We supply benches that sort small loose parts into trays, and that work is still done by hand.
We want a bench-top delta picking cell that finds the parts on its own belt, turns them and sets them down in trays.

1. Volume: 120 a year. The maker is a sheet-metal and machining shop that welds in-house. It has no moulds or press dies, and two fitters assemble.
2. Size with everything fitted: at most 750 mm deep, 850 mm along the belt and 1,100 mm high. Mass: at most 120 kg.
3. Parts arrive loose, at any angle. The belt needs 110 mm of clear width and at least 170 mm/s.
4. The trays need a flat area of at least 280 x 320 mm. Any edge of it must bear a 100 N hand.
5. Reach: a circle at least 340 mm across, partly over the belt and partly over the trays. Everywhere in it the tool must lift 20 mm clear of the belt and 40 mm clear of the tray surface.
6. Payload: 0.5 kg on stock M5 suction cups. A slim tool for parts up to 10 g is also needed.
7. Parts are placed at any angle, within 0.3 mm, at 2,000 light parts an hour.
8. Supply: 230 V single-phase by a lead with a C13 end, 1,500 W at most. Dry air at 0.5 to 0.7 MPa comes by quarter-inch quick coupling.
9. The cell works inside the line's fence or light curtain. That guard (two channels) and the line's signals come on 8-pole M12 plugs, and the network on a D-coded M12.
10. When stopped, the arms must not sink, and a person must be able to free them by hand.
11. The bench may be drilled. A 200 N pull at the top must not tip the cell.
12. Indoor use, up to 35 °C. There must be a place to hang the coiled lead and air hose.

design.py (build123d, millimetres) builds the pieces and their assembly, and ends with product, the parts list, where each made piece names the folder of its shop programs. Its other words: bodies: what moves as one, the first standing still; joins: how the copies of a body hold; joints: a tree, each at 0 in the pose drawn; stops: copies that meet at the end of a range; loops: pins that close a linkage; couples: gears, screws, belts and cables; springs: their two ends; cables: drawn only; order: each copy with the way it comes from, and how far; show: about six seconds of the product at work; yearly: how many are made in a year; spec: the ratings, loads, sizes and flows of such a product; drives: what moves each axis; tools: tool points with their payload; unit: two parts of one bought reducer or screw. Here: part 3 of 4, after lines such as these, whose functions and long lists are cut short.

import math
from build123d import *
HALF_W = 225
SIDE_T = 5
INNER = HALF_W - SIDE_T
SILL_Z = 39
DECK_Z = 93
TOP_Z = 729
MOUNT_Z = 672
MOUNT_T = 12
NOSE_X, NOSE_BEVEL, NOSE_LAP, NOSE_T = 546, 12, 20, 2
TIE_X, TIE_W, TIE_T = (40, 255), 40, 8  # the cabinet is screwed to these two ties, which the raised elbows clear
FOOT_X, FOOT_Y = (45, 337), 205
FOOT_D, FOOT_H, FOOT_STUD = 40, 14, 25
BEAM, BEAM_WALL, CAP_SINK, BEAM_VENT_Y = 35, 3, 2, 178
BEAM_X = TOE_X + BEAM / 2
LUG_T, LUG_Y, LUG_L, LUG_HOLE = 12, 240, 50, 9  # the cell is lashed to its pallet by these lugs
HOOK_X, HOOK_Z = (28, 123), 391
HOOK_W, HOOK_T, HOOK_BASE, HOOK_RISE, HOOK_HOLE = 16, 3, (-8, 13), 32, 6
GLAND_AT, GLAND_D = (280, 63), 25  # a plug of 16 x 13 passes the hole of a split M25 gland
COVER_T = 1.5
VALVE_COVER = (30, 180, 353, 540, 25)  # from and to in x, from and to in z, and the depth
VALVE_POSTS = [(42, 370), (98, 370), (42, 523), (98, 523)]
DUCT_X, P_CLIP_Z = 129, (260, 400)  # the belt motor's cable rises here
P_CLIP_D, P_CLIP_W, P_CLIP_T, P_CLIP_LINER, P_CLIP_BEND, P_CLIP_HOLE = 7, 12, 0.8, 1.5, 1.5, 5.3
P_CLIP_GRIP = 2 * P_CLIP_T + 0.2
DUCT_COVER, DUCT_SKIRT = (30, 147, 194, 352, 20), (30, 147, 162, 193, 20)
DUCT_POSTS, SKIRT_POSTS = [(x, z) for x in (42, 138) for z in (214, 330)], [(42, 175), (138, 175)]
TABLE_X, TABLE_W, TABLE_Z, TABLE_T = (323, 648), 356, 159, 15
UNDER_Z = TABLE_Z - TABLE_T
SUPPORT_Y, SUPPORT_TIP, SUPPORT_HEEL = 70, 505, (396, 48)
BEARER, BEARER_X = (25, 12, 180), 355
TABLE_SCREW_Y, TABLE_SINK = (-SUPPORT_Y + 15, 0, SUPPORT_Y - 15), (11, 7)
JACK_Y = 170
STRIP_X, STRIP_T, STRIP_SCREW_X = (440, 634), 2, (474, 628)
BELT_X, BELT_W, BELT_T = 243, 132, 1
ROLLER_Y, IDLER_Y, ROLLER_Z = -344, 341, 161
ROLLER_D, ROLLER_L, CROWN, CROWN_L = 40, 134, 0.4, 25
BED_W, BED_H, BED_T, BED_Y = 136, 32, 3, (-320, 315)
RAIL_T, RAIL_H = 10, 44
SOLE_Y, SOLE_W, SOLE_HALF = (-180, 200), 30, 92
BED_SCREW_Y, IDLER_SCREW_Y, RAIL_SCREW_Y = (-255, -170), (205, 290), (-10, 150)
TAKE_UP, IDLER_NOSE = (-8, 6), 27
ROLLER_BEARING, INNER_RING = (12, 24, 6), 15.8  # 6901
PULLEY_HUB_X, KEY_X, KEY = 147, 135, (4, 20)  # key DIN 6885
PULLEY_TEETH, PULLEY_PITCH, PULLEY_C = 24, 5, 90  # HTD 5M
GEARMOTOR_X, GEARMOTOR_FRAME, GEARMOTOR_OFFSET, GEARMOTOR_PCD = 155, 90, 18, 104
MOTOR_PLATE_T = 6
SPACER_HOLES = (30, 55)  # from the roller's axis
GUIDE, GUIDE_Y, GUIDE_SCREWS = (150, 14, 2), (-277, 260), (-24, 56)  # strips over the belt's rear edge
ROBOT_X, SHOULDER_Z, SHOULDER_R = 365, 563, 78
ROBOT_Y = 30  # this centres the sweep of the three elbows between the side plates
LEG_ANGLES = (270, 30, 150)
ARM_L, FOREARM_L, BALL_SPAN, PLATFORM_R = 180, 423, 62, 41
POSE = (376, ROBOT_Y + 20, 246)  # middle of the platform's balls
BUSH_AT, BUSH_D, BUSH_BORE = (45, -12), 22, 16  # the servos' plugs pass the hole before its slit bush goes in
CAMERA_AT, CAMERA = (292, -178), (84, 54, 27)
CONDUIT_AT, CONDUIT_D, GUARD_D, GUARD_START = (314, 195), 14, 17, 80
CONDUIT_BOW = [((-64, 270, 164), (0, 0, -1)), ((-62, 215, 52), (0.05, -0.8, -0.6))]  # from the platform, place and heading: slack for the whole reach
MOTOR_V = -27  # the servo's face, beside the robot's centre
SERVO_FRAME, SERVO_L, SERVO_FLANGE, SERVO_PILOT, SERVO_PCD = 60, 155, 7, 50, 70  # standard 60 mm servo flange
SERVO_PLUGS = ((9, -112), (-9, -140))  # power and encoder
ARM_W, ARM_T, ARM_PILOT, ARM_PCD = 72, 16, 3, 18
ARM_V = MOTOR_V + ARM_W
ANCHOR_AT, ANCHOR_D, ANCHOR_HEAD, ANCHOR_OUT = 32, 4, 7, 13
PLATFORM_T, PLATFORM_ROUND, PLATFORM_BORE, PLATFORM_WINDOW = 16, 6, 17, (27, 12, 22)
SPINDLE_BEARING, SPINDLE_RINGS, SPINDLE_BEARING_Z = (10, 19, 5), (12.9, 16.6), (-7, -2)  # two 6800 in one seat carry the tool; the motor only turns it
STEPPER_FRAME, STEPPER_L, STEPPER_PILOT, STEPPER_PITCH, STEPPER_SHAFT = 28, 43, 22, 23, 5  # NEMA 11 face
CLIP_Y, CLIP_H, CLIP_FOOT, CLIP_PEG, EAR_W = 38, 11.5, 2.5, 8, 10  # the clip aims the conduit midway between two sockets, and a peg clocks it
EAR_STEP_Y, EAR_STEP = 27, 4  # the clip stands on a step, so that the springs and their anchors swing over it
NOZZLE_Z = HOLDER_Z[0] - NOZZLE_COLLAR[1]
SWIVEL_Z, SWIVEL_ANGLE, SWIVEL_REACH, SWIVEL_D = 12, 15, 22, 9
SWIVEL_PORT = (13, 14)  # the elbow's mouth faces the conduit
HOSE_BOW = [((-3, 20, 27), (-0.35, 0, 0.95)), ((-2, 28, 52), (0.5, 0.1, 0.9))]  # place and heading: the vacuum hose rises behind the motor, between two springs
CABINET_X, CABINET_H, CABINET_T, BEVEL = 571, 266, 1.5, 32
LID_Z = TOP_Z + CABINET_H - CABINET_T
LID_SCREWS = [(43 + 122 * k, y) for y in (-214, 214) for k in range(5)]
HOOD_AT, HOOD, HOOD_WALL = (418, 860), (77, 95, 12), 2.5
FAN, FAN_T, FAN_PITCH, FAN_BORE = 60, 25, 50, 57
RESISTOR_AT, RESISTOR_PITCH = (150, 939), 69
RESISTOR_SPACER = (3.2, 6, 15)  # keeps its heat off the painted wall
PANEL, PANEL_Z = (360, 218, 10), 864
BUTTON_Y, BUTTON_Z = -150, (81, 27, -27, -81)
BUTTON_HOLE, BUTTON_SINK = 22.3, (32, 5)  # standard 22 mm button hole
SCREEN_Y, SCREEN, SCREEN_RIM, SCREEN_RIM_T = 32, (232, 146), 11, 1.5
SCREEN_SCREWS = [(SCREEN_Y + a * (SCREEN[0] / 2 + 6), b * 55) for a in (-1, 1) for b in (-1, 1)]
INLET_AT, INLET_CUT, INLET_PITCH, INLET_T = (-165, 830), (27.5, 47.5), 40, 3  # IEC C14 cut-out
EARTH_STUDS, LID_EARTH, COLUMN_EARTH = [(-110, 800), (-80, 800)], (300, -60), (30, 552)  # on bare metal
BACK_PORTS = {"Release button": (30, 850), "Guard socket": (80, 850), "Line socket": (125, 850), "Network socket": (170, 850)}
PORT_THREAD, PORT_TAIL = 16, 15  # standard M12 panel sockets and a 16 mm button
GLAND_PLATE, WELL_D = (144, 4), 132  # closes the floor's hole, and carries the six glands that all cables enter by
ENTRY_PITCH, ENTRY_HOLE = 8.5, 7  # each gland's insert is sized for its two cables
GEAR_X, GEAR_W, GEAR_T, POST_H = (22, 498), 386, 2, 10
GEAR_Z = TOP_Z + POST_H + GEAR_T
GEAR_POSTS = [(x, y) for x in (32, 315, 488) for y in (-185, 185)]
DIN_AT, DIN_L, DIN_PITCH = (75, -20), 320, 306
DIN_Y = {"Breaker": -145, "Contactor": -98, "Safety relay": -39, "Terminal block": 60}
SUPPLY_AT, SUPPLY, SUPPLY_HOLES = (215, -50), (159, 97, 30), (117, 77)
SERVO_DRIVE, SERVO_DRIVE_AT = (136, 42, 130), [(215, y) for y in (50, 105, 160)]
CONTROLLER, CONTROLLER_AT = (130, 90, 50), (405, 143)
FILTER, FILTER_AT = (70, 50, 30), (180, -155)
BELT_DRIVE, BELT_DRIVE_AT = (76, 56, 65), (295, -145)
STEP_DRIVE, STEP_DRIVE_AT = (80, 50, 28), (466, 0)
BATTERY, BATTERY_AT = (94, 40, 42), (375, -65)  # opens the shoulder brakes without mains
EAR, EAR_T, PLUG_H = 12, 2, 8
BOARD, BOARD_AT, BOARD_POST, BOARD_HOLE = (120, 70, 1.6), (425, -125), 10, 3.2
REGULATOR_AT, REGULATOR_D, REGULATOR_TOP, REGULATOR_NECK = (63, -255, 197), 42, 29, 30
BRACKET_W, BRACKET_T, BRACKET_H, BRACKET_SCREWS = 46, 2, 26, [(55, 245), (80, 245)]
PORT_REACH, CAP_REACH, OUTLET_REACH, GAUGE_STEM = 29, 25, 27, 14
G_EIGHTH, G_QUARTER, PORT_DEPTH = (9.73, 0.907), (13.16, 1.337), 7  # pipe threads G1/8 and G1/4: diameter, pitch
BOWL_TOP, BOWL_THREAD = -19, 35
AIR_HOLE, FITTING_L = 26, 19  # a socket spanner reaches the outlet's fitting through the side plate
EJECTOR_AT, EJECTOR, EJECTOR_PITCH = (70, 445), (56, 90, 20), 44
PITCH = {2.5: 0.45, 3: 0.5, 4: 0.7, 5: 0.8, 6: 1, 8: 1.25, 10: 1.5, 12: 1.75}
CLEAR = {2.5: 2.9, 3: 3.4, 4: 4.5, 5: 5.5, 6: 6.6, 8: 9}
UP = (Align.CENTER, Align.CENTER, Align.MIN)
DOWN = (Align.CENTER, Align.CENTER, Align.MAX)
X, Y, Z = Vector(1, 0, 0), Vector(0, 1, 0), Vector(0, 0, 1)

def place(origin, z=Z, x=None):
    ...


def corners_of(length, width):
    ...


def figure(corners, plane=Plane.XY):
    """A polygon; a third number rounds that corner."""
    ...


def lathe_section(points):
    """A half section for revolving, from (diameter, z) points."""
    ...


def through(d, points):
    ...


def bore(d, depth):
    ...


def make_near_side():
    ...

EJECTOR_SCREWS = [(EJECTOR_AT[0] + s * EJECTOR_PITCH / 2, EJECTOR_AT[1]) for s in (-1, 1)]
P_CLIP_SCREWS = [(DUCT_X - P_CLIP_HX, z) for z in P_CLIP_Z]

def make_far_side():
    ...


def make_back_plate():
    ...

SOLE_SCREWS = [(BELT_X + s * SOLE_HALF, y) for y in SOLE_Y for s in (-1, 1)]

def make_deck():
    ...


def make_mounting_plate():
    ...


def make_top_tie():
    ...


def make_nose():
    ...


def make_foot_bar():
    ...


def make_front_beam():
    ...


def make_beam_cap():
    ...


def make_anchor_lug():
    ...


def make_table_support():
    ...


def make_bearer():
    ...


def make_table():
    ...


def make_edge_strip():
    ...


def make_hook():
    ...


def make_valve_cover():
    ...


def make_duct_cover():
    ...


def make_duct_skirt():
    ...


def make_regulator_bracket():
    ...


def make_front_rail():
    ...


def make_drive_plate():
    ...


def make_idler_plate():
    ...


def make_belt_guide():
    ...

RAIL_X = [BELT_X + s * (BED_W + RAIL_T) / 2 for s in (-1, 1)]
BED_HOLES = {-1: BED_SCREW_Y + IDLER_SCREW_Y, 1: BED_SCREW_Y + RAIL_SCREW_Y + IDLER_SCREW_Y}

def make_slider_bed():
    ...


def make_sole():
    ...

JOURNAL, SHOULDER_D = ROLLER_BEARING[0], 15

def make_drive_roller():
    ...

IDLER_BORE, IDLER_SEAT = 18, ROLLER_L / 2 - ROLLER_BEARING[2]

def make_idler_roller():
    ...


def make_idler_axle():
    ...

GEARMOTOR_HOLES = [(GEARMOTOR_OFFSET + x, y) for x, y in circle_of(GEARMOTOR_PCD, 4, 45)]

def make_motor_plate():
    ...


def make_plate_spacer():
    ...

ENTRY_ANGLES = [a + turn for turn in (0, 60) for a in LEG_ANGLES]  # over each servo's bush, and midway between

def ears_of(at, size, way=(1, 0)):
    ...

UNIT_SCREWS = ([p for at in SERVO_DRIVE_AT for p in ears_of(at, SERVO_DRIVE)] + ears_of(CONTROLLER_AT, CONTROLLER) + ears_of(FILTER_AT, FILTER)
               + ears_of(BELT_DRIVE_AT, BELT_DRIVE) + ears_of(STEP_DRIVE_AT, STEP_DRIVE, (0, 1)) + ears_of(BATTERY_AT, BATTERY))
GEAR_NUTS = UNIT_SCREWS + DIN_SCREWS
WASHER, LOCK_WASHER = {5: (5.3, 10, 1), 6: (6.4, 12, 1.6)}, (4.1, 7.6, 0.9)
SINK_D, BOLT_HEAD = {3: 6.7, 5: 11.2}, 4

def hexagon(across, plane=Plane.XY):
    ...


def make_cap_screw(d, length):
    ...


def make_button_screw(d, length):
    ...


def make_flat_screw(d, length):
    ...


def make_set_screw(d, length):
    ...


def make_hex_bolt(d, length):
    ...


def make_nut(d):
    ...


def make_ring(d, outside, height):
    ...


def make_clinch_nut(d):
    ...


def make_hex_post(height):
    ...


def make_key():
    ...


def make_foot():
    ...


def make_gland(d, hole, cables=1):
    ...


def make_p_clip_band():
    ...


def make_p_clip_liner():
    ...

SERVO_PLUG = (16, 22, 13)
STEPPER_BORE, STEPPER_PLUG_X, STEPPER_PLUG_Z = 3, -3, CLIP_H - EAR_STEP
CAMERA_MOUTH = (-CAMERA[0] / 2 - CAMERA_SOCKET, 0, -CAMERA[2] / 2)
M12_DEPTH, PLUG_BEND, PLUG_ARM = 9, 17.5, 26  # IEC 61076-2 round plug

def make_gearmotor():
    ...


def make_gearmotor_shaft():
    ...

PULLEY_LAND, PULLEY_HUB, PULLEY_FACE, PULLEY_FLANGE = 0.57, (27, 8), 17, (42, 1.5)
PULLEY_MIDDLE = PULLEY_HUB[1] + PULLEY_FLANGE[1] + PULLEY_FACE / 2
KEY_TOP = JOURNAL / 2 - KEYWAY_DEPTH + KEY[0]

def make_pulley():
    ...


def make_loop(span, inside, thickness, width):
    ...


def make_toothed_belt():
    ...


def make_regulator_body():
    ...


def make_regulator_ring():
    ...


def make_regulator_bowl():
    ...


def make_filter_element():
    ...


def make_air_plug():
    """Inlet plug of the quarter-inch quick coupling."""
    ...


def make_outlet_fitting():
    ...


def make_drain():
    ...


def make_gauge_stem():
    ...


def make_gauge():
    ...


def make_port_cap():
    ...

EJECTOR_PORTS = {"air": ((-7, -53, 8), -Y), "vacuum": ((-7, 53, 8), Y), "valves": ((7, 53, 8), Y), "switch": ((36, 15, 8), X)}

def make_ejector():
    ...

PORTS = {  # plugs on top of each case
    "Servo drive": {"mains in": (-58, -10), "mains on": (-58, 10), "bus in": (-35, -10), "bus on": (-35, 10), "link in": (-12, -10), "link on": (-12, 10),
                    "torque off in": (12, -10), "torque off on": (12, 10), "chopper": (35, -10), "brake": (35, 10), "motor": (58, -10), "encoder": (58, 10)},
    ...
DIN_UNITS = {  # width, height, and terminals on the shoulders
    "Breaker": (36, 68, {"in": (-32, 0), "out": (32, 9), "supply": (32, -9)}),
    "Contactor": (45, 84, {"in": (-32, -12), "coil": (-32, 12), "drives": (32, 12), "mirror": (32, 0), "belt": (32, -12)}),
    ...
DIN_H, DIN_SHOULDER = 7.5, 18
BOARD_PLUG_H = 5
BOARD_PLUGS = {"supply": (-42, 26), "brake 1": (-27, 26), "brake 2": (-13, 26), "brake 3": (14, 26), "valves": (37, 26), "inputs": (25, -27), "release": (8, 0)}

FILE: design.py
def make_case(size, ports):
    length, width, height = size
    with BuildPart() as case:
        Box(length + 2 * EAR, width, EAR_T, align=UP)
        through(CLEAR[4], ears_of((0, 0), size))
        Box(length, width, height, align=UP)
        with Locations((0, -width / 2, height / 2)), GridLocations(8, 0, int(length / 8) - 2, 1):  # cooling ribs
            Box(4, 4, height - 12, mode=Mode.SUBTRACT)
        with Locations(*[(*p, height) for p in ports.values()]):
            Box(16, 12, PLUG_H, align=UP)
    return case.part


def make_din_rail():
    with BuildPart() as rail:  # EN 60715 top hat, 35 x 7.5
        half = [(13.5, 0), (13.5, DIN_H - 1), (17.5, DIN_H - 1), (17.5, DIN_H), (12.5, DIN_H), (12.5, 1)]
        extrude(figure(half + [(-x, z) for x, z in half[::-1]], Plane.XZ), DIN_L / 2, both=True)
        through(CLEAR[4], [(0, -DIN_PITCH / 2), (0, DIN_PITCH / 2)])
    return rail.part


def make_din_unit(name):
    width, height, ports = DIN_UNITS[name]
    low = height - DIN_SHOULDER
    half = [(17.5, DIN_H), (17.5, DIN_H - 1), (16.7, DIN_H - 1), (17.8, 3), (42, 3), (42, low), (22, low), (22, height)]
    with BuildPart() as unit:
        extrude(figure(half + [(-x, z) for x, z in half[::-1]], Plane.XZ), width / 2, both=True)
        with Locations(*[(*p, low) for p in ports.values()]):
            Box(10, 8, 2, align=UP)
        with Locations((0, 0, height)):
            if name == "Terminal block":
                with GridLocations(0, 7, 1, 16):
                    Box(44, 0.6, 6, mode=Mode.SUBTRACT)
            else:
                Box(12, width - 10, 6, align=UP)
    return unit.part


SUPPLY_PORTS = {"mains": (-71, -30), "fan": (-71, 10), "24 V": (-71, 30)}
SUPPLY_STEP = (17, 17)


def make_power_supply():
    length, width, height = SUPPLY
    with BuildPart() as supply:
        Box(length, width, height, align=UP)
        with Locations((-length / 2, 0, SUPPLY_STEP[1])):
            Box(2 * SUPPLY_STEP[0], width, height, align=UP, mode=Mode.SUBTRACT)
        with Locations((SUPPLY_STEP[0] / 2 - length / 2, 0, SUPPLY_STEP[1])), GridLocations(0, 10, 1, 8):
            Box(15, 1.5, 8, align=UP)
        with Locations((8, 0, height)), GridLocations(12, 12, 10, 7):
            bore(7, 2)
        with Locations(*[place((*p, 0), -Z) for p in corners_of(*SUPPLY_HOLES)]):
            bore(3, 4)
    return supply.part


RESISTOR_LEADS = {"power": 15, "thermostat": -15}


def make_resistor():
    with BuildPart() as resistor:
        Box(RESISTOR_PITCH + 11, 30, 4, align=UP)
        Box(RESISTOR_PITCH - 11, 30, 18, align=UP)
        with Locations((0, 0, 18)), GridLocations(0, 5, 1, 5):
            Box(RESISTOR_PITCH, 2, 6, mode=Mode.SUBTRACT)
        through(3, [(-RESISTOR_PITCH / 2, 0), (RESISTOR_PITCH / 2, 0)])
        with Locations(*[(x, 0, 10) for x in RESISTOR_LEADS.values()]):
            Cylinder(4, 14, align=UP)
    return resistor.part


def make_fan_frame():
    with BuildPart() as frame:
        with BuildSketch():
            RectangleRounded(FAN, FAN, 4)
            Circle(FAN_BORE / 2, mode=Mode.SUBTRACT)
        extrude(amount=FAN_T)
        through(4.3, corners_of(FAN_PITCH, FAN_PITCH))
        with Locations((0, 0, FAN_T)):
            Cylinder(15.5, 3, align=DOWN)
            with PolarLocations(22, 3, -90):
                Box(14, 4, 3, align=DOWN)
    return frame.part


def make_fan_rotor():
    with BuildPart() as rotor:
        with Locations((0, 0, FAN_T - 3)):
            Cylinder(15.5, FAN_T - 4, align=DOWN)
        with Locations((0, 0, 11)), PolarLocations(20, 7):
            Box(13, 1.2, 20, rotation=(45, 0, 0))
    return rotor.part


def make_inlet():
    with BuildPart() as inlet:
        with BuildSketch():
            RectangleRounded(INLET_PITCH + 10, INLET_CUT[1] + 4, 6)
        extrude(amount=INLET_T)
        with BuildSketch():
            RectangleRounded(INLET_CUT[0] - 0.4, INLET_CUT[1] - 0.4, 2)
        extrude(amount=-24)
        extrude(figure([(-12.3, -21.8), (12.3, -21.8), (12.3, -10.2), (7.3, -5.2), (-7.3, -5.2), (-12.3, -10.2)], Plane.XY.offset(3)), -16.5, mode=Mode.SUBTRACT)
        with Locations((-7, -15.5, -13.5), (7, -15.5, -13.5), (0, -11.5, -13.5)):
            Box(2, 4, 15, align=UP)
        with Locations((0, 14, 3)):  # rocker and fuse drawer
            Box(17.6, 12.6, 5, rotation=(0, 9, 0))
        with Locations((0, 0.3, 3)):
            Box(23, 7, 1.5)
        with Locations((0, -11.5, -24), (-4, 14, -24), (4, 14, -24)):
            Box(0.8, 4.8, 8, align=DOWN)
        through(CLEAR[3], [(-INLET_PITCH / 2, 0), (INLET_PITCH / 2, 0)])
    return inlet.part


def make_panel_socket():
    with BuildPart() as socket:
        revolve(lathe_section([(0, -PORT_TAIL), (PORT_THREAD, -PORT_TAIL), (PORT_THREAD, 0), (20, 0), (20, 3.6), (19.2, 4), (12, 4), (12, 4 - M12_DEPTH), (8.4, 4 - M12_DEPTH), (8.4, 3.5), (0, 3.5)]), Axis.Z)
        with Locations((0, 4.2, 4)):  # keyway
            Box(0.9, 0.7, M12_DEPTH, align=DOWN, mode=Mode.SUBTRACT)
    return socket.part


RELEASE_DEPTH = 26


def make_release_button():
    with BuildPart() as button:
        revolve(lathe_section([(0, -RELEASE_DEPTH), (14, -RELEASE_DEPTH), (14, -PORT_TAIL), (PORT_THREAD, -PORT_TAIL), (PORT_THREAD, 0), (18, 0), (18, 1.2), (16.4, 2), (12, 2), (12, 2.3), (0, 2.3)]), Axis.Z)
    return button.part


def make_panel_nut():
    with BuildPart() as nut:
        extrude(hexagon(19), 3)
        Hole(PORT_THREAD / 2)
    return nut.part


LUG_RING_T, LUG_END = 1, (0, 18, 3)


def make_earth_lug():
    with BuildPart() as lug:
        with BuildSketch():
            Circle(4.5)
            Rectangle(6, 16, align=(Align.CENTER, Align.MIN))
        extrude(amount=LUG_RING_T)
        with Locations(place((0, 9, 3), Y)):
            Cylinder(2.8, 9, align=UP)
        Hole(2.15)
    return lug.part


SCREEN_DEPTH, SCREEN_PLUGS = 28, ((-20, 40), (60, 40))

def make_touch_screen():
    with BuildPart() as screen:
        with BuildSketch():
            RectangleRounded(*SCREEN, 6)
        extrude(amount=PANEL[2] - 0.5)
        extrude(screen.faces().sort_by(Axis.Z)[0], SCREEN_DEPTH)
        with BuildSketch():
            RectangleRounded(SCREEN[0] + 2 * SCREEN_RIM, SCREEN[1] + 2 * SCREEN_RIM, 5)
        extrude(amount=-SCREEN_RIM_T)
        with Locations((0, 0, PANEL[2] - 0.5)):
            Box(SCREEN[0] - 15, SCREEN[1] - 10, 0.6, mode=Mode.SUBTRACT)
        with Locations(*[(*p, -SCREEN_DEPTH) for p in SCREEN_PLUGS]):
            Box(16, 12, 4, align=DOWN)
        through(CLEAR[4], [(y - SCREEN_Y, z) for y, z in SCREEN_SCREWS])
    return screen.part


def make_button_head(d, height):
    with BuildPart() as head:
        revolve(lathe_section([(0, -16), (22, -16), (22, 0), (d - 2, 0), (d - 2, height - 6), (d - 4, height - 6), (d - 4, height - 5), (d, height - 5), (d, height, 2), (0, height)]), Axis.Z)
    return head.part


BUTTON_DEPTH = 50


def make_button_contacts():
    with BuildPart() as block:
        with Locations((0, 0, BUTTON_SINK[1] - PANEL[2])):
            Cylinder(14, 14, align=DOWN)
        with Locations((0, 0, -18)):
            Box(28, 36, BUTTON_DEPTH - 18, align=DOWN)
        bore(22, 18)
        with Locations(*[place((x, y, -BUTTON_DEPTH), -Z) for x, y in corners_of(16, 24)]):
            bore(6, 3)
    return block.part


# ---- Where the pieces stand
def at(points, height=0, way=Z, frame=Pos()):
    """One place for each point of a hole pattern."""
    return [frame * place((*p, height), way) for p in points]


def each(frames, places):
    return [frame * p for frame in frames for p in places]


def copies(piece, places):
    return [p * piece for p in places]


def along(frame, way=Z):
    return (frame * Pos(way)).position - frame.position


def wall_at(y):
    """Facing the near side: the points of a pattern are x and z."""
    return place((0, y, 0), -Y, X)


def across_belt(x, y=ROLLER_Y, z=ROLLER_Z):
    return place((x, y, z), X, Y)


def keyed(x, z=ROLLER_Z):
    return place((x, ROLLER_Y, z), X, -Y)


NEAR, FAR_INSIDE, CABINET_INSIDE = wall_at(-HALF_W), wall_at(INNER), wall_at(CABINET_T - HALF_W)
FEET = [(x, s * FOOT_Y) for x in FOOT_X for s in (-1, 1)]
FOOT_PLACES = [place((x, y, FOOT_H), Z, X if x == FOOT_X[0] else -X) for x, y in FEET]  # the ears point under the column
JACKS = [(BEAM_X, s * JACK_Y) for s in (-1, 1)]
HOOKS = [(x, HOOK_Z) for x in HOOK_X]
STRIP = wall_at(-TABLE_W / 2) * Pos(0, TABLE_Z - TABLE_T / 2)
P_CLIPS = [FAR_INSIDE * Pos(DUCT_X, z) * Rot(0, 0, 180) for z in P_CLIP_Z]
REGULATOR = Pos(REGULATOR_AT)
REAR_X, FRONT_X = RAIL_X[0] - RAIL_T / 2, RAIL_X[1] + RAIL_T / 2
GUIDES = [Pos(REAR_X, y, ROLLER_Z + RAIL_H / 2) for y in GUIDE_Y]
MOTOR_PLATE = across_belt(GEARMOTOR_X - MOTOR_PLATE_T)
GEARMOTOR = across_belt(GEARMOTOR_X, z=ROLLER_Z - PULLEY_C)
PULLEY_Z = (ROLLER_Z, ROLLER_Z - PULLEY_C)
ROLLER_BEARINGS = [across_belt(BELT_X - BED_W / 2 - ROLLER_BEARING[2]), across_belt(BELT_X + BED_W / 2),
                   across_belt(BELT_X - ROLLER_L / 2, IDLER_Y), across_belt(BELT_X + IDLER_SEAT, IDLER_Y)]

ROBOT = Pos(ROBOT_X, ROBOT_Y, 0)
LEGS = [ROBOT * Pos(0, 0, SHOULDER_Z) * Rot(0, 0, a) for a in LEG_ANGLES]
PLATFORM = Pos(POSE)


def arm_angle(leg, point):
    """How far the upper arm is raised when the platform stands at the point."""
    q = (leg.inverse() * Pos(point)).position + Vector(PLATFORM_R - SHOULDER_R, -ARM_V, 0)
    return math.degrees(math.atan2(q.Z, q.X) + math.acos((q.length ** 2 + ARM_L ** 2 - FOREARM_L ** 2) / (2 * ARM_L * math.hypot(q.X, q.Z))))


ANGLES = [arm_angle(leg, POSE) for leg in LEGS]
DRIVES = [leg * place((SHOULDER_R, MOTOR_V, 0), Y, -X) for leg in LEGS]
OUTPUTS = [drive * Rot(0, 0, -a) for drive, a in zip(DRIVES, ANGLES)]
ARMS = [output * place((0, 0, ARM_W), -Z, -X) for output in OUTPUTS]
ELBOW_BALLS = each(ARMS, [place((ARM_L, 0, s * BALL_SPAN / 2), Z * s) for s in (1, -1)])
WRIST_BALLS = each([PLATFORM * Rot(0, 0, a) for a in LEG_ANGLES], [place((PLATFORM_R, s * BALL_SPAN / 2, 0), Y * s) for s in (-1, 1)])


def socket_at(ball, other):
    """The sleeve points to the forearm's other ball, and the cup opens toward the stud."""
    way, stud = (other.position - ball.position).normalized(), along(ball, -Z)
    return place(ball.position, way, stud - way * stud.dot(way))


SOCKETS = [socket for a, b in zip(ELBOW_BALLS, WRIST_BALLS) for socket in (socket_at(a, b), socket_at(b, a))]
ANCHORS = [socket * place((0, 0, ANCHOR_AT), Y if k % 4 < 2 else -Y) for k, socket in enumerate(SOCKETS)]
GROOVES = [(anchor * Pos(0, 0, ANCHOR_OUT)).position for anchor in ANCHORS]
SPRING_PAIRS = [(4 * leg + end, 4 * leg + end + 2) for leg in range(3) for end in (0, 1)]
SPRINGS = [place(GROOVES[a], GROOVES[b] - GROOVES[a]) * Pos(0, 0, ANCHOR_HEAD / 2) for a, b in SPRING_PAIRS]
STEPPER = PLATFORM * Pos(0, 0, PLATFORM_T / 2)
SWIVEL = STEPPER * Pos(0, 0, STEPPER_L) * Rot(0, 0, SWIVEL_ANGLE)
CLIP = STEPPER * Pos(0, CLIP_Y, -EAR_STEP)
NOZZLE = PLATFORM * Pos(0, 0, NOZZLE_Z)
SPINDLE_BEARINGS = [PLATFORM * Pos(0, 0, z) for z in SPINDLE_BEARING_Z]
CAMERA_PLUG = Pos(*CAMERA_AT, MOUNT_Z) * place(CAMERA_MOUTH, -X, Z)

FACE = place((CABINET_X, 0, PANEL_Z), X, Y)
BUTTONS = [FACE * Pos(BUTTON_Y, z, PANEL[2]) for z in BUTTON_Z]
BACK = place((0, 0, 0), X, Y)
FAN_AT = CABINET_INSIDE * place((*HOOD_AT, 0), -Z, X)
RESISTOR = CABINET_INSIDE * place((*RESISTOR_AT, -RESISTOR_SPACER[2]), -Z, X)
INLET = place((0, *INLET_AT), -X, -Y)
PORT = {name: place((0, *p), -X, -Y) for name, p in BACK_PORTS.items()}
ENTRIES = [ROBOT * Rot(0, 0, a) * Pos(*BUSH_AT, TOP_Z + CABINET_T + GLAND_PLATE[1]) for a in ENTRY_ANGLES]
EARTHS = [*at(EARTH_STUDS, CABINET_T, Z, BACK), place((*LID_EARTH, LID_Z), -Z, X), FAR_INSIDE * Pos(*COLUMN_EARTH)]  # incoming, onward, lid, column
CASES = {"Servo drive": (SERVO_DRIVE, at(SERVO_DRIVE_AT, GEAR_Z)), "Controller": (CONTROLLER, at([CONTROLLER_AT], GEAR_Z)), "Mains filter": (FILTER, at([FILTER_AT], GEAR_Z)),
         "Belt drive": (BELT_DRIVE, at([BELT_DRIVE_AT], GEAR_Z)), "Stepper drive": (STEP_DRIVE, [Pos(*STEP_DRIVE_AT, GEAR_Z) * Rot(0, 0, 90)]),
         "Brake battery": (BATTERY, at([BATTERY_AT], GEAR_Z))}
BOARD_Z = GEAR_Z - GEAR_T + BOARD_POST


def cases(name):
    size, places = CASES[name]
    return copies(make_case(size, PORTS[name]), places)


def on_rail(name):
    return Pos(DIN_AT[0], DIN_Y[name], GEAR_Z)


# ---- Cables and hoses
BEND = 3.3  # radius in diameters
BLACK, GREY, EARTH_GREEN, BLUE = "black rubber", "grey plastic", "green plastic", "blue plastic"
LOFT_Z = TOP_Z - 16  # between the mounting plate and the cabinet


def run(d, corners):
    """Points and directions of a cable that follows a line of corners on the frame."""
    points = [Vector(p) for p in corners]
    ways = [(b - a).normalized() for a, b in zip(points, points[1:])]
    line = [(points[0], ways[0])]
    for corner, a, b in zip(points[1:], ways, ways[1:]):
        reach = BEND * d * math.tan(math.radians(a.get_angle(b)) / 2)
        line += [(corner - a * reach, a), (corner + b * reach, b)]
    return [["frame", tuple(p), tuple(way)] for p, way in line + [(points[-1], ways[-1])]]


def cable(d, finish, corners, rest=()):
    return {"d": d, "finish": finish, "through": run(d, corners) + list(rest)}


def spot(frame, *point):
    return (frame * Pos(*point)).position


def plug(name, port, k=0):
    if name in DIN_UNITS:
        _, height, ports = DIN_UNITS[name]
        return [spot(on_rail(name), *ports[port], height - DIN_SHOULDER + 2)]
    if name == "Power supply":
        return [spot(Pos(*SUPPLY_AT, GEAR_Z), *SUPPLY_PORTS[port], SUPPLY_STEP[1])]
    if name == "Output board":
        return [spot(Pos(*BOARD_AT, BOARD_Z), *BOARD_PLUGS[port], BOARD[2] + BOARD_PLUG_H)]
    size, places = CASES[name]
    return [spot(places[k], *PORTS[name][port], size[2] + PLUG_H)]


def stub(frame, point, way, length=24):
    """A lead that leaves a wall-mounted part sideways before it rises."""
    return [spot(frame, *point), spot(frame, Vector(point) + way * length)]


def bridge(a, b, level):
    """Up from one end, across the cabinet at this height, and down to the other."""
    a, b = [Vector(p) for p in a], [Vector(p) for p in b]
    return a + [Vector(end[-1].X, end[-1].Y, level) for end in (a, b)] + b[::-1]


def servo_lead(k, which):
    """From its plug along the motor's top, then up through the bush in the base disc and the gland above it."""
    x, w = SERVO_PLUGS[which]
    top, bush_x, bush_w = SERVO_FRAME / 2 + 7, SHOULDER_R - BUSH_AT[0] + (0.5 - which) * ENTRY_PITCH, BUSH_AT[1] - MOTOR_V
    return [spot(DRIVES[k], *p) for p in ((x, top, w + SERVO_PLUG[1] / 2), (x, top, -80), (bush_x, top, bush_w))]


def loft(corners, drop, over, gland, side):
    """Up to this far below the loft's height, over the mounting plate, and under one of a gland's two holes."""
    last, hole = Vector(corners[-1]), spot(ENTRIES[gland], side * ENTRY_PITCH / 2, 0, 0)
    return [*corners, *[(x, y, LOFT_Z - drop) for x, y in ((last.X, last.Y), *over, (hole.X, hole.Y))]]


def back_port(name, depth=PORT_TAIL):
    return stub(PORT[name], (0, 0, -depth), -Z, 48)


def ejector_port(name):
    return spot(FAR_INSIDE * Pos(*EJECTOR_AT), *EJECTOR_PORTS[name][0])


def conduit(side=0):
    """The hanging part of the conduit, or of a core that lies this far from its middle."""
    bow = [["platform", tuple(Vector(POSE) + Vector(p) + X * side), tuple(Vector(way).normalized())] for p, way in CONDUIT_BOW]
    return bow + [on_platform(CLIP, (side, y, CLIP_H), -Y) for y in (GUARD_START, -5)]


def conduit_top(side=0):
    top = Vector(*CONDUIT_AT, MOUNT_Z - 60) + X * side
    return [top, top + Z * 72]


def on_platform(frame, point, way):
    return ["platform", tuple(spot(frame, *point)), tuple(along(frame, Vector(way).normalized()))]


GEARMOTOR_LEAD = (GLAND_AT[0], ROLLER_Y + GEARMOTOR_OFFSET + GEARMOTOR_FRAME / 2 + 7, GLAND_AT[1])
DUCT_Y = INNER - P_CLIP_T - P_CLIP_LINER - P_CLIP_D / 2
BELT_LEAD = [GEARMOTOR_LEAD, (GLAND_AT[0], -150, GLAND_AT[1]), (DUCT_X - 13, DUCT_Y - 40, GLAND_AT[1]), (DUCT_X - 13, DUCT_Y - 40, 105), (DUCT_X, DUCT_Y, 160)]
WIRING = [  # diameter, sheath, from, to, height of the run
    (6, BLACK, stub(INLET, (4, 14, -32), -Z, 60), plug("Mains filter", "line"), 884),
    (6, BLACK, plug("Mains filter", "load"), plug("Breaker", "in"), 824),
    (6, BLACK, plug("Breaker", "out"), plug("Terminal block", "mains"), 864),
    (6, BLACK, plug("Terminal block", "contactor"), plug("Contactor", "in"), 916),
    (6, BLACK, plug("Contactor", "drives"), plug("Servo drive", "mains in"), 900),
    (6, BLACK, plug("Contactor", "belt"), plug("Belt drive", "mains"), 836),
    (6, BLACK, plug("Breaker", "supply"), plug("Power supply", "mains"), 816),
    *[(5, sheath, plug("Servo drive", f"{line} on", k), plug("Servo drive", f"{line} in", k + 1), 896)
      for line, sheath in (("mains", BLACK), ("link", BLACK), ("bus", GREY), ("torque off", GREY)) for k in (0, 1)],
    (3, EARTH_GREEN, [spot(EARTHS[0], *LUG_END)], stub(INLET, (0, -11.5, -32), -Z, 16), 840),
    (3, EARTH_GREEN, [spot(EARTHS[1], *LUG_END)], plug("Terminal block", "earth"), 832),
    (3, EARTH_GREEN, stub(EARTHS[2], LUG_END, Y, 30), plug("Terminal block", "lid"), 888),
    (3, EARTH_GREEN, loft([spot(EARTHS[3], *LUG_END)], 20, [(236, 136), (260, 50)], 5, 1), plug("Terminal block", "column"), 888),
    (4, GREY, plug("Power supply", "24 V"), plug("Terminal block", "24 V"), 788),
    (4, GREY, plug("Terminal block", "relay"), plug("Safety relay", "supply"), 844),
    (4, GREY, plug("Power supply", "fan"), stub(FAN_AT, (0, 0, FAN_T), Z), 888),
    (4, GREY, plug("Terminal block", "screen"), stub(FACE * Pos(SCREEN_Y, 0), (*SCREEN_PLUGS[0], -SCREEN_DEPTH - 4), -Z), 932),
    (4, GREY, plug("Terminal block", "controller"), plug("Controller", "supply"), 904),
    (4, GREY, plug("Safety relay", "stop"), stub(BUTTONS[0], (0, 0, -BUTTON_DEPTH), -Z), 972),
    (4, GREY, plug("Safety relay", "reset"), stub(BUTTONS[1], (0, 0, -BUTTON_DEPTH), -Z, 32), 920),
    (5, GREY, plug("Safety relay", "guard"), back_port("Guard socket"), 908),
    (4, GREY, plug("Brake battery", "button"), stub(PORT["Release button"], (0, 0, -RELEASE_DEPTH), -Z, 34), 818),
    (4, GREY, plug("Brake battery", "board"), plug("Output board", "release"), 812),
    (4, GREY, plug("Safety relay", "thermostat"), stub(RESISTOR, (RESISTOR_LEADS["thermostat"], 0, 24), Z), 908),
    (4, GREY, plug("Safety relay", "coil"), plug("Contactor", "coil"), 856),
    (4, GREY, plug("Safety relay", "feedback"), plug("Contactor", "mirror"), 904),
    (5, GREY, plug("Safety relay", "torque off"), plug("Servo drive", "torque off in"), 908),
    (4, GREY, plug("Safety relay", "stepper"), plug("Stepper drive", "supply"), 856),
    (4, GREY, plug("Safety relay", "brakes"), plug("Output board", "supply"), 908),
    (4, GREY, plug("Safety relay", "status"), plug("Controller", "safety"), 904),
    (4, GREY, plug("Controller", "stop"), stub(BUTTONS[2], (0, 0, -BUTTON_DEPTH), -Z, 16), 864),
    (4, GREY, plug("Controller", "start"), stub(BUTTONS[3], (0, 0, -BUTTON_DEPTH), -Z), 820),
    (5, GREY, plug("Controller", "bus"), plug("Servo drive", "bus on", 2), 896),
    (4, GREY, plug("Controller", "belt"), plug("Belt drive", "control"), 828),
    (5, GREY, plug("Controller", "outputs"), plug("Output board", "inputs"), 888),
    (4, GREY, plug("Controller", "stepper"), plug("Stepper drive", "control"), 812),
    (5, GREY, plug("Controller", "screen"), stub(FACE * Pos(SCREEN_Y, 0), (*SCREEN_PLUGS[1], -SCREEN_DEPTH - 4), -Z), 864),
    (5, GREY, plug("Controller", "line"), back_port("Line socket"), 912),
    (5, GREY, plug("Controller", "network"), back_port("Network socket"), 884),
    (4, BLACK, plug("Servo drive", "chopper"), stub(RESISTOR, (RESISTOR_LEADS["power"], 0, 24), Z), 900),
    (4, GREY, plug("Output board", "brake 1"), plug("Servo drive", "brake", 0), 900),
    (4, GREY, plug("Output board", "brake 2"), plug("Servo drive", "brake", 1), 916),
    (4, GREY, plug("Output board", "brake 3"), plug("Servo drive", "brake", 2), 896),
    (6, BLACK, servo_lead(0, 0), plug("Servo drive", "motor", 0), 900),
    (5, BLACK, servo_lead(0, 1), plug("Servo drive", "encoder", 0), 908),
    (6, BLACK, servo_lead(1, 0), plug("Servo drive", "motor", 1), 904),
    (5, BLACK, servo_lead(1, 1), plug("Servo drive", "encoder", 1), 912),
    (6, BLACK, servo_lead(2, 0), plug("Servo drive", "motor", 2), 920),
    (5, BLACK, servo_lead(2, 1), plug("Servo drive", "encoder", 2), 896),
    (5, GREY, loft([spot(CAMERA_PLUG, PLUG_ARM, 0, PLUG_BEND)], 8, [], 3, 1), plug("Controller", "camera"), 816),
    (7, BLACK, loft(BELT_LEAD, 21, [], 4, -1), plug("Belt drive", "motor"), 840),
    (4, GREY, loft([ejector_port("valves")], 14, [(250, 165), (275, 55)], 5, -1), plug("Output board", "valves"), 904),
    (4, GREY, loft(stub(Pos(ejector_port("switch")), (0, 0, 0), X, 14), 8, [], 4, 1), plug("Controller", "sensor"), 908),
]
OUTLET = spot(REGULATOR, 0, OUTLET_REACH + FITTING_L, 0)
LEAD_TOP, HOSE_TOP = conduit_top(-3)[0], conduit_top(3)[0]
CABLES = [cable(d, finish, bridge(a, b, level)) for d, finish, a, b, level in WIRING] + [
    cable(CONDUIT_D, BLACK, conduit_top()[::-1], conduit()),
    {"d": GUARD_D, "finish": "dark grey plastic", "through": conduit()[1:3]},
    cable(4, GREY, bridge(plug("Stepper drive", "motor"), loft([LEAD_TOP], 10, [(435, 80), (435, 10)], 3, -1), 800),
          conduit(-3) + [on_platform(STEPPER, (STEPPER_PLUG_X, STEPPER_FRAME / 2 + 4, STEPPER_PLUG_Z), -Y)]),
    cable(6, BLUE, [OUTLET, OUTLET + Y * 30, (OUTLET.X, -100, 130), (OUTLET.X, ejector_port("air").Y, 130), ejector_port("air")]),
    cable(4, BLACK, bridge([ejector_port("vacuum")], [HOSE_TOP], LOFT_Z),
          conduit(3) + [on_platform(PLATFORM, *bend) for bend in HOSE_BOW] + [on_platform(SWIVEL, (*SWIVEL_PORT, SWIVEL_Z), -Y)]),
]


# ---- Lists for the product
def made(material, finish, *names):
    return {name: {"folder": name.lower().replace(" ", "_").replace("-", "_"), "material": material, "finish": finish} for name in names}


def standard(kind, *names, **more):
    return {name: {"bought": kind, **more} for name in names}


def unit(kind, parts):
    """A bought unit: for each of its pieces the material, the finish, the mass and any threads."""
    return {name: {"bought": kind, "material": material, "finish": finish, "grams": grams, **({"threads": threads} if threads else {})}
            for name, (material, finish, grams, *threads) in parts.items()}


def thread(d, start, end, male=False, pitch=None):
    return {"male": male, "d": d, "pitch": pitch or PITCH[d], "from": tuple(start), "to": tuple(end)}


def pipe_thread(size, start, end, male=True):
    return thread(size[0], (0, 0, start), (0, 0, end), male, size[1])


def bowl_thread(d, male):
    return pipe_thread((d, 1), BOWL_TOP - 1, BOWL_TOP - PORT_DEPTH, male)


def button(kind, name, colour, grams):
    """The head screws into its contact block, with the panel between them."""
    outside, inside = [pipe_thread((22, 1.5), BUTTON_SINK[1] - PANEL[2], -16, male) for male in (True, False)]
    return unit(kind, {f"{name} button": ("PC", f"{colour} plastic", grams, outside), f"{name} contacts": ("PA6", "black plastic", 40, inside)})


def holes(d, points, start, end):
    return [thread(d, (*p, start), (*p, end)) for p in points]


def of(name, count=1, k=0):
    """The k-th set of so many copies."""
    return [f"{name}-{k * count + n + 1}" for n in range(count)]


def set_of(k, *names):
    return [copy for name in names for copy in (of(name, 1, k) if isinstance(name, str) else of(*name, k))]


def put(names, way=None, travel=0):
    names = [names] if isinstance(names, str) else names
    return {"put": names, "from": tuple(way), "travel": travel} if way else {"put": names}


def reach_in(names, *path):
    """Straight moves from its place outward."""
    return {"put": [names] if isinstance(names, str) else names, "path": [tuple(move) for move in path]}


def group(name, steps, way, travel):
    return [{"group": name, "steps": steps}, put("@" + name, way, travel)]


def joined(how, others, one):
    return [[other, one, how] for other in others]


SERVO = ("Servo housing", "Servo stator", ("Servo bearing", 2), "Servo brake", "Servo encoder", "Servo rotor")
WAVE_GENERATOR, SWIVEL_PARTS = ("Wave hub", "Oldham ring", "Wave generator"), ("Swivel stem", "Swivel housing", "Swivel seal", "Swivel elbow")
REGULATOR_PARTS = ("Regulator", "Filter bowl", "Filter element", "Bowl drain")
EARTH_STACK = ("Earth lug", "Earth washer", "Earth nut")
BUTTON_NAMES = ("Stop", "Reset", "Halt", "Start")


def bearing(k):
    return set_of(k, "Bearing inner ring", "Bearing outer ring")


def column_steps():
    return [put("Back plate-1"), put("Deck-1", X, 30), put("Near side-1", -Y, 30), put("Far side-1", Y, 30), put(of("Foot bar", 2), -Z, 30), put("Front beam-1", X, 40),
            put("Beam cap-1", -Y, 15), put("Beam cap-2", Y, 15),
            put(of("Anchor lug", 2), X, 40), put(of("Table support", 2), Z, 120), put("Bearer-1", Z, 30), put("Mounting plate-1", X, 320), put(of("Top tie", 2), Z, 30), put("Nose-1", X, 40),
            put(of("Foot nut", 4), -Z, 20), put(of("Levelling foot", 4), -Z, 45), put(of("Hook", 2), -Y, 20), put(of("Hook washer", 2), -Y, 10), put(of("Hook screw", 2), -Y, 20),
            put("Belt gland-1", -Y, 20), put("Regulator bracket-1", -Y, 20), put(of("Bracket screw", 2), -Y, 20), put(set_of(0, *REGULATOR_PARTS), -Z, 90), put("Regulator nut-1", Z, 60),
            put("Air plug-1", X, 15), put("Gauge stem-1", -X, 15), put("Gauge-1", -X, 15), put("Port cap-1", -Y, 15), put("Outlet fitting-1", Y, 30),
            put("Ejector-1", -Y, 30), put(of("Ejector screw", 2), -Y, 40), *[put(set_of(k, "P-clip band", "P-clip liner"), -Y, 20) for k in (0, 1)],
            put(of("P-clip washer", 2), -Y, 20), put(of("P-clip screw", 2), -Y, 20),
            *[put(name, -Y, 20) for name in ("Earth lug-4", "Earth washer-4", "Earth screw-1")], put(of("Valve post", 4) + of("Duct post", 6), -Y, 20),
            reach_in(["Valve cover-1", "Duct cover-1", "Duct skirt-1"], Y * -60, X * 550), reach_in(of("Cover screw", 8) + of("Skirt screw", 2), Y * -15, X * 550),
            put(of("Jack nut", 2), Z, 20), put(of("Jack screw", 2), Z, 30)]


def conveyor_steps():
    idler = [put("Idler roller-1"), put("Idler axle-1", X, 170), put(bearing(2), -X, 30), put(bearing(3), X, 30)]
    roller = [put("Drive roller-1"), put(bearing(0), -X, 70), put(bearing(1), X, 20)]
    return [put("Slider bed-1"), put(of("Bed nut", 4), X, 10), put(of("Bed nut", 10)[4:], -X, 10),
            *group("drive roller", roller, -Y, 60), put("Drive plate-1", -X, 70), put("Idler plate-1", -X, 20), put(of("Bed screw", 4), -X, 25),
            *group("idler", idler, X, 170), put("Conveyor belt-1", X, 170), put("Front rail-1", X, 20), put(of("Rail screw", 4), X, 25), put("Idler plate-2", X, 20),
            put(of("Bed screw", 2, 2), X, 25), put(of("Take-up screw", 2), Y, 40), put(of("Sole", 2), -Z, 20), put(of("Leg screw", 4), -Z, 25),
            put(of("Belt guide", 2), Z, 10), put(of("Guide screw", 4), Z, 15),
            put("Plate spacer-1", -X, 20), put("Motor plate-1", -X, 50), put(of("Motor plate screw", 2), -X, 35), put(["Gearmotor-1", "Gearmotor shaft-1"], X, 50),
            put(of("Gearmotor washer", 4), -X, 10), put(of("Gearmotor screw", 4), -X, 25), put(of("Key", 2), -Y, 10),
            # The toothed belt is laid over both pulleys' flanges
            *group("belt stage", [put(of("Pulley", 2)), {"put": ["Toothed belt-1"], "in_place": "threaded"}], -X, 45), put(of("Pulley screw", 2), -Y, 15),
            put("Drive cover-1", -X, 90), put("Drive cover screw-1", Z, 15), put("Drive cover screw-2", Y, 15)]


def drive_steps(k):
    out, arm = along(DRIVES[k]), ARMS[k]
    motor = [put(set_of(k, *SERVO)), put(set_of(k, *WAVE_GENERATOR), out, 20), put(of("End washer", 1, k), out, 10), put(of("End screw", 1, k), out, 15),
             *[put(name, along(DRIVES[k], way), 25) for name, way in zip(of("Wave set screw", 2, k), (X, Y))]]
    upper = [put(of("Upper arm", 1, k)), put(of("Tongue dowel", 2, k), along(arm, -Y), 15), put(of("Cross-piece", 1, k), along(arm, Y), 25), put(of("Tongue screw", 2, k), along(arm, -Y), 20),
             *[put(name, way, 20) for name, way in zip(of("Ball stud", 2, k), (-out, out))]]
    shaft = [put(of("Output shaft", 1, k)), put(of("Arm dowel", 1, k), out, 15)]
    gear_side = ["Bearing shim", "Housing dowel", "Gear housing", "Flexspline", "Clamp ring", ("Cup screw", 6), "Circular spline", ("Spline screw", 12), "Motor adapter"]
    return [put(of("Motor seat", 1, k)), put(set_of(k, "Cross roller outer ring", "Cross roller inner ring"), -out, 30),
            *group(f"shaft {k + 1}", shaft, -out, 45), *[put(set_of(k, name), -out, 45) for name in gear_side],
            put(of("Housing screw", 8, k), out, 40), put(of("Circlip", 1, k), out, 25), put(of("Shaft seal", 1, k), out, 20),
            *group(f"motor {k + 1}", motor, -out, 30), put(of("Tie screw", 4, k), -out, 160),
            *group(f"upper arm {k + 1}", upper, out, 20), put(of("Arm screw", 6, k), out, 25)]


def forearm_steps(k):
    steps = [put(of("Forearm tube", 1, k))]
    for n in (2 * k, 2 * k + 1):
        steps += [put(of("Socket", 1, n), along(SOCKETS[n], -Z), 40), put(of("Liner", 1, n), along(SOCKETS[n], X), 15), put(of("Spring anchor", 1, n), along(ANCHORS[n]), 20)]
    return group(f"forearm {k + 1}", steps, along(SOCKETS[2 * k], -X), 25)


def spindle_bearing(k):
    return set_of(k, "Spindle inner ring", "Spindle outer ring")


def platform_steps():
    """The motor's shaft finds its line in the holder before the motor's screws are tightened."""
    return [put("Platform-1"), *[put(of("Ball stud", 1, 6 + k), along(ball), 15) for k, ball in enumerate(WRIST_BALLS)], put(spindle_bearing(0), Z, 20), put(spindle_bearing(1), Z, 15),
            *group("holder", [put("Nozzle holder-1"), put("Shaft O-ring-1", Z, 25)], -Z, 20), put("Spindle circlip-1", Z, 10), put("Spindle spacer-1", Z, 10),
            put(["Stepper case-1", "Stepper rotor-1"], Z, 35), put(of("Stepper screw", 4), -Z, 20), put("Holder screw-1", Y, 10), put(set_of(0, *SWIVEL_PARTS), Z, 15), put("Swivel screw-1", Z, 25),
            put("Conduit clip-1", Z, 20), put("Clip screw-1", Z, 30), put("Nozzle collar-1", -Z, 15)]


def nozzle_steps():
    return [put("Nozzle guide-1"), put("Plunger-1", -Z, 20), put("Plunger pin-1", Y, 10), put("Plunger spring-1", Z, 10), put("Nozzle-1", -Z, 10)]


def robot_steps():
    return [put("Base disc-1"), put(of("Seat dowel", 6), -Z, 20), put(of("Disc dowel", 2), Z, 15), put(of("Cable bush", 3), -Z, 20),
            *[step for k in range(3) for step in group(f"drive {k + 1}", drive_steps(k), -Z, 130)], put(of("Seat screw", 6), Z, 55),
            *forearm_steps(0), *group("platform", platform_steps(), along(SOCKETS[1], X), 25), *[step for k in range(1, 6) for step in forearm_steps(k)],
            *[put(f"Spring-{k + 1}", along(ANCHORS[a]), 15) for k, (a, _) in enumerate(SPRING_PAIRS)]]


def disc_screw_steps():
    """Up into the disc, over the next motor; the rear pair comes in past the column's waist."""
    ways = [[X * 250 + Y * -250], [X * 80 + Y * 260], [Y * -140, Z * -120, Y * -300]]
    return [reach_in([f"Disc screw-{k + 1}", f"Disc screw-{k + 4}"], Z * -38, *way) for k, way in enumerate(ways)]


def gear_steps():
    return [put("Gear plate-1"), put(of("Board post", 6), -Z, 15), put(of("Gear plate nut", len(GEAR_NUTS)), -Z, 10), put("Top hat rail-1", Z, 15), put(of("Top hat screw", 2), Z, 15),
            put(set_of(0, *DIN_UNITS), Z, 20), put("Power supply-1", Z, 15), put(of("Supply screw", 4), -Z, 15), put([copy for name in CASES for copy in of(name, len(CASES[name][1]))], Z, 15),
            put(of("Unit screw", len(UNIT_SCREWS)), Z, 15), put("Output board-1", Z, 15), put(of("Board screw", 6), Z, 15)]


def cabinet_steps():
    case = [put("Cabinet shell-1"), put(of("Lid nut", len(LID_SCREWS)), -Z, 10), put(of("Gear plate post", len(GEAR_POSTS)), -Z, 15), put("Gland plate-1", Z, 10), put("Cabinet front-1", X, 20),
            *group("back", [put("Cabinet back-1"), put(of("Inlet nut", 2), X, 10), put(of("Earth stud", 2), -X, 20)], -X, 20)]
    panel = [put("Operator panel-1"), put("Touch screen-1", -X, 20), put(of("Screen screw", 4), -X, 15), put([f"{name} button-1" for name in BUTTON_NAMES], X, 30)]
    top = Z * 280
    return [*group("case", case, Z, 30), reach_in(of("Cabinet screw", 4), top), reach_in(of("Servo gland", 3) + of("Entry gland", 3), top),
            *group("panel", panel, X, 60), reach_in(of("Panel screw", 6), X * -45, top),
            reach_in([f"{name} contacts-1" for name in BUTTON_NAMES], X * -25, top), *[reach_in(of(name, 2), X * 20, top) for name in EARTH_STACK],
            *group("gear", gear_steps(), Z, 280), reach_in(of("Gear plate screw", 6), top), *group("hood", [put("Vent hood-1"), put(of("Hood insert", 4), Y, 15)], -Y, 20),
            reach_in(["Fan frame-1", "Fan rotor-1"], Y * 25, top), reach_in(of("Fan screw", 4), Y * 45, top),
            reach_in(of("Resistor spacer", 2), Y * 25, top), reach_in("Braking resistor-1", Y * 25, top), put(of("Resistor screw", 2), -Y, 25), put("Mains inlet-1", -X, 45), put(of("Inlet screw", 2), -X, 15),
            put(set_of(0, *BACK_PORTS), -X, 35), reach_in(of("Socket nut", 3) + ["Release nut-1"], X * 28, top),
            *group("lid", [put("Lid-1"), put("Earth stud-3", Z, 15), *[put(of(name, 1, 2), -Z, 15) for name in EARTH_STACK]], Z, 20), put(of("Lid screw", len(LID_SCREWS)), Z, 15)]


def reach(point, **more):
    return {**{f"shoulder {k + 1}": round(arm_angle(leg, point) - ANGLES[k], 1) for k, leg in enumerate(LEGS)}, **more}


PICK, PLACES, PICK_Z, PLACE_Z, TRAVEL_Z = (BELT_X, 50), [(490, 10), (490, -30)], 259, 236, 284  # of the platform
TOUCH = 2  # it goes this much further, and the plunger gives way
ARCH = (ROBOT_X, ROBOT_Y, 292)  # the path's top, between belt and table


def touch_down(point, z):
    return [{"move": reach((*point, height), plunger=give), "seconds": seconds} for height, give, seconds in ((z, 0, 0.25), (z - TOUCH, TOUCH, 0.1), (z, 0, 0.1), (TRAVEL_Z, 0, 0.25))]


GLAND_THREAD = pipe_thread((GLAND_D, 1.5), 0, -8)
STEEL, ALUMINIUM = "mild steel S235", "aluminium 6061-T6"
WHITE, ANODISED, BLACK_ANODISED, BRIGHT = "#dcdcdc paint", "#565658 anodised", "black anodised", "stainless steel"


if __name__ == "__main__":
    assembly = Compound(children=[
        wall_at(-INNER) * make_near_side(),  # Near side-1
        wall_at(HALF_W) * make_far_side(),  # Far side-1
        BACK * Pos(0, SILL_Z) * make_back_plate(),  # Back plate-1
        Pos(0, 0, DECK_Z - SIDE_T) * make_deck(),  # Deck-1
        Pos(0, 0, MOUNT_Z) * make_mounting_plate(),  # Mounting plate-1
        *copies(make_top_tie(), [Pos(x, 0, TOP_Z - TIE_T) for x in TIE_X]),  # Top tie
        Pos(NOSE_X, 0, MOUNT_Z + MOUNT_T) * make_nose(),  # Nose-1
        *copies(make_foot_bar(), [Pos(x, 0, SILL_Z) for x in FOOT_X]),  # Foot bar
        Pos(BEAM_X, 0, DECK_Z - BEAM / 2) * make_front_beam(),  # Front beam-1
        *copies(make_beam_cap(), [place((BEAM_X, s * (HALF_W - CAP_SINK), DECK_Z - BEAM / 2), Y * -s, X) for s in (-1, 1)]),  # Beam cap
        *copies(make_anchor_lug(), [Pos(BEAM_X, 0, DECK_Z - BEAM - LUG_T) * Rot(0, 0, a) * Pos(0, -LUG_Y) for a in (0, 180)]),  # Anchor lug
        *copies(make_table_support(), [wall_at(s * SUPPORT_Y + SIDE_T / 2) for s in (-1, 1)]),  # Table support
        Pos(BEARER_X, 0, UNDER_Z) * make_bearer(),  # Bearer-1
        *copies(make_foot(), FOOT_PLACES),  # Levelling foot
        *copies(make_nut(10), at(FEET, FOOT_H)),  # Foot nut
        *copies(make_hook(), [NEAR * Pos(*p) for p in HOOKS]),  # Hook

        *copies(make_ring(*WASHER[5]), at(HOOKS, HOOK_T, Z, NEAR)),  # Hook washer
        *copies(make_cap_screw(5, 8), at(HOOKS, HOOK_T + WASHER[5][2], Z, NEAR)),  # Hook screw
        NEAR * Pos(*GLAND_AT) * make_gland(GLAND_D, ENTRY_HOLE),  # Belt gland-1
        *copies(make_hex_post(VALVE_COVER[4]), at(VALVE_POSTS, 0, Z, FAR_INSIDE)),  # Valve post
        *copies(make_hex_post(DUCT_COVER[4]), at(DUCT_POSTS + SKIRT_POSTS, 0, Z, FAR_INSIDE)),  # Duct post
        FAR_INSIDE * Pos(0, 0, VALVE_COVER[4] + COVER_T) * make_valve_cover(),  # Valve cover-1
        FAR_INSIDE * Pos(0, 0, DUCT_COVER[4] + COVER_T) * make_duct_cover(),  # Duct cover-1
        FAR_INSIDE * Pos(0, 0, DUCT_SKIRT[4] + COVER_T) * make_duct_skirt(),  # Duct skirt-1
        *copies(make_button_screw(4, 8), at(SKIRT_POSTS, DUCT_SKIRT[4] + COVER_T, Z, FAR_INSIDE)),  # Skirt screw
        *copies(make_button_screw(4, 8), at(VALVE_POSTS, VALVE_COVER[4] + COVER_T, Z, FAR_INSIDE) + at(DUCT_POSTS, DUCT_COVER[4] + COVER_T, Z, FAR_INSIDE)),  # Cover screw
        FAR_INSIDE * Pos(*EJECTOR_AT) * make_ejector(),  # Ejector-1
        *copies(make_cap_screw(4, 25), at(EJECTOR_SCREWS, EJECTOR[2], Z, FAR_INSIDE)),  # Ejector screw
        *copies(make_p_clip_band(), P_CLIPS),  # P-clip band
        *copies(make_p_clip_liner(), P_CLIPS),  # P-clip liner
        *copies(make_ring(*WASHER[5]), at(P_CLIP_SCREWS, P_CLIP_GRIP, Z, FAR_INSIDE)),  # P-clip washer
        *copies(make_cap_screw(5, 8), at(P_CLIP_SCREWS, P_CLIP_GRIP + WASHER[5][2], Z, FAR_INSIDE)),  # P-clip screw
        REGULATOR * Pos(0, 0, REGULATOR_TOP) * make_regulator_bracket(),  # Regulator bracket-1
        *copies(make_cap_screw(4, 8), at(BRACKET_SCREWS, BRACKET_T, Z, NEAR)),  # Bracket screw
        REGULATOR * make_regulator_body(),  # Regulator-1
        REGULATOR * Pos(0, 0, REGULATOR_TOP + BRACKET_T) * make_regulator_ring(),  # Regulator nut-1
        REGULATOR * make_regulator_bowl(),  # Filter bowl-1
        REGULATOR * make_filter_element(),  # Filter element-1
        REGULATOR * make_drain(),  # Bowl drain-1
        REGULATOR * place(X * PORT_REACH, X) * make_air_plug(),  # Air plug-1
        REGULATOR * place(X * -PORT_REACH, -X) * make_gauge_stem(),  # Gauge stem-1
        REGULATOR * place(X * -(PORT_REACH + GAUGE_STEM), -X, -Y) * make_gauge(),  # Gauge-1
        REGULATOR * place(Y * -CAP_REACH, -Y) * make_port_cap(),  # Port cap-1
        REGULATOR * place(Y * OUTLET_REACH, Y) * make_outlet_fitting(),  # Outlet fitting-1
        Pos(0, 0, TABLE_Z) * make_table(),  # Table-1
        *copies(make_cap_screw(6, 20), at([(BEARER_X, y) for y in TABLE_SCREW_Y], TABLE_Z - TABLE_SINK[1])),  # Table screw
        STRIP * make_edge_strip(),  # Edge strip-1
        *copies(make_button_screw(4, 10), at([(x, 0) for x in STRIP_SCREW_X], STRIP_T, Z, STRIP)),  # Strip screw
        *copies(make_hex_bolt(6, 60), at(JACKS, UNDER_Z - BOLT_HEAD)),  # Jack screw
        *copies(make_nut(6), at(JACKS, DECK_Z)),  # Jack nut

        Pos(BELT_X, 0, ROLLER_Z) * make_slider_bed(),  # Slider bed-1
        *copies(make_clinch_nut(5), [place((BELT_X + s * (BED_W / 2 - BED_T), y, ROLLER_Z), X * -s) for s in BED_HOLES for y in BED_HOLES[s]]),  # Bed nut
        across_belt(REAR_X) * make_drive_plate(),  # Drive plate-1
        across_belt(FRONT_X - RAIL_T) * make_front_rail(),  # Front rail-1
        *copies(make_idler_plate(), [across_belt(x - RAIL_T / 2, IDLER_Y) for x in RAIL_X]),  # Idler plate
        *copies(make_cap_screw(5, 16), [place((REAR_X, y, ROLLER_Z), -X) for y in BED_HOLES[-1]] + [place((FRONT_X, y, ROLLER_Z), X) for y in IDLER_SCREW_Y]),  # Bed screw
        *copies(make_flat_screw(5, 16), [place((FRONT_X, y, ROLLER_Z), X) for y in BED_SCREW_Y + RAIL_SCREW_Y]),  # Rail screw
        *copies(make_sole(), [Pos(BELT_X, y, DECK_Z) for y in SOLE_Y]),  # Sole
        *copies(make_flat_screw(5, 16), at([(x, y) for y in SOLE_Y for x in RAIL_X], DECK_Z, -Z)),  # Leg screw
        *copies(make_cap_screw(5, 10), at(SOLE_SCREWS, DECK_Z + SIDE_T)),  # Sole screw
        keyed(BELT_X) * make_drive_roller(),  # Drive roller-1
        across_belt(BELT_X, IDLER_Y) * make_idler_roller(),  # Idler roller-1
        across_belt(BELT_X, IDLER_Y) * make_idler_axle(),  # Idler axle-1
        *copies(make_ring(JOURNAL, INNER_RING, ROLLER_BEARING[2]), ROLLER_BEARINGS),  # Bearing inner ring
        *copies(make_ring(INNER_RING, *ROLLER_BEARING[1:]), ROLLER_BEARINGS),  # Bearing outer ring
        *copies(make_cap_screw(4, 30), [place((x, IDLER_Y + IDLER_NOSE, ROLLER_Z), Y) for x in RAIL_X]),  # Take-up screw
        across_belt(BELT_X) * make_loop(IDLER_Y - ROLLER_Y, ROLLER_D, BELT_T, BELT_W),  # Conveyor belt-1
        *copies(make_belt_guide(), GUIDES),  # Belt guide
        *copies(make_flat_screw(3, 8), each(GUIDES, at([(RAIL_T / 2, y) for y in GUIDE_SCREWS], GUIDE[2]))),  # Guide screw
        across_belt(GEARMOTOR_X) * make_plate_spacer(),  # Plate spacer-1
        MOTOR_PLATE * make_motor_plate(),  # Motor plate-1
        *copies(make_cap_screw(6, 25), at([(x, 0) for x in SPACER_HOLES], 0, -Z, MOTOR_PLATE)),  # Motor plate screw
        GEARMOTOR * make_gearmotor(),  # Gearmotor-1
        keyed(GEARMOTOR_X, PULLEY_Z[1]) * make_gearmotor_shaft(),  # Gearmotor shaft-1
        *copies(make_ring(*WASHER[6]), at(GEARMOTOR_HOLES, -MOTOR_PLATE_T, -Z, GEARMOTOR)),  # Gearmotor washer
        *copies(make_hex_bolt(6, 16), at(GEARMOTOR_HOLES, -MOTOR_PLATE_T - WASHER[6][2], -Z, GEARMOTOR)),  # Gearmotor screw
        *copies(make_key(), [keyed(KEY_X, z) for z in PULLEY_Z]),  # Key
        *copies(make_pulley(), [place((PULLEY_HUB_X, ROLLER_Y, z), -X, -Y) for z in PULLEY_Z]),  # Pulley
        *copies(make_set_screw(5, 6), [place((PULLEY_HUB_X - PULLEY_HUB[1] / 2, ROLLER_Y - KEY_TOP - 6, z), -Y) for z in PULLEY_Z]),  # Pulley screw
        place((PULLEY_HUB_X - PULLEY_MIDDLE, ROLLER_Y, ROLLER_Z), X, -Z) * make_toothed_belt(),  # Toothed belt-1
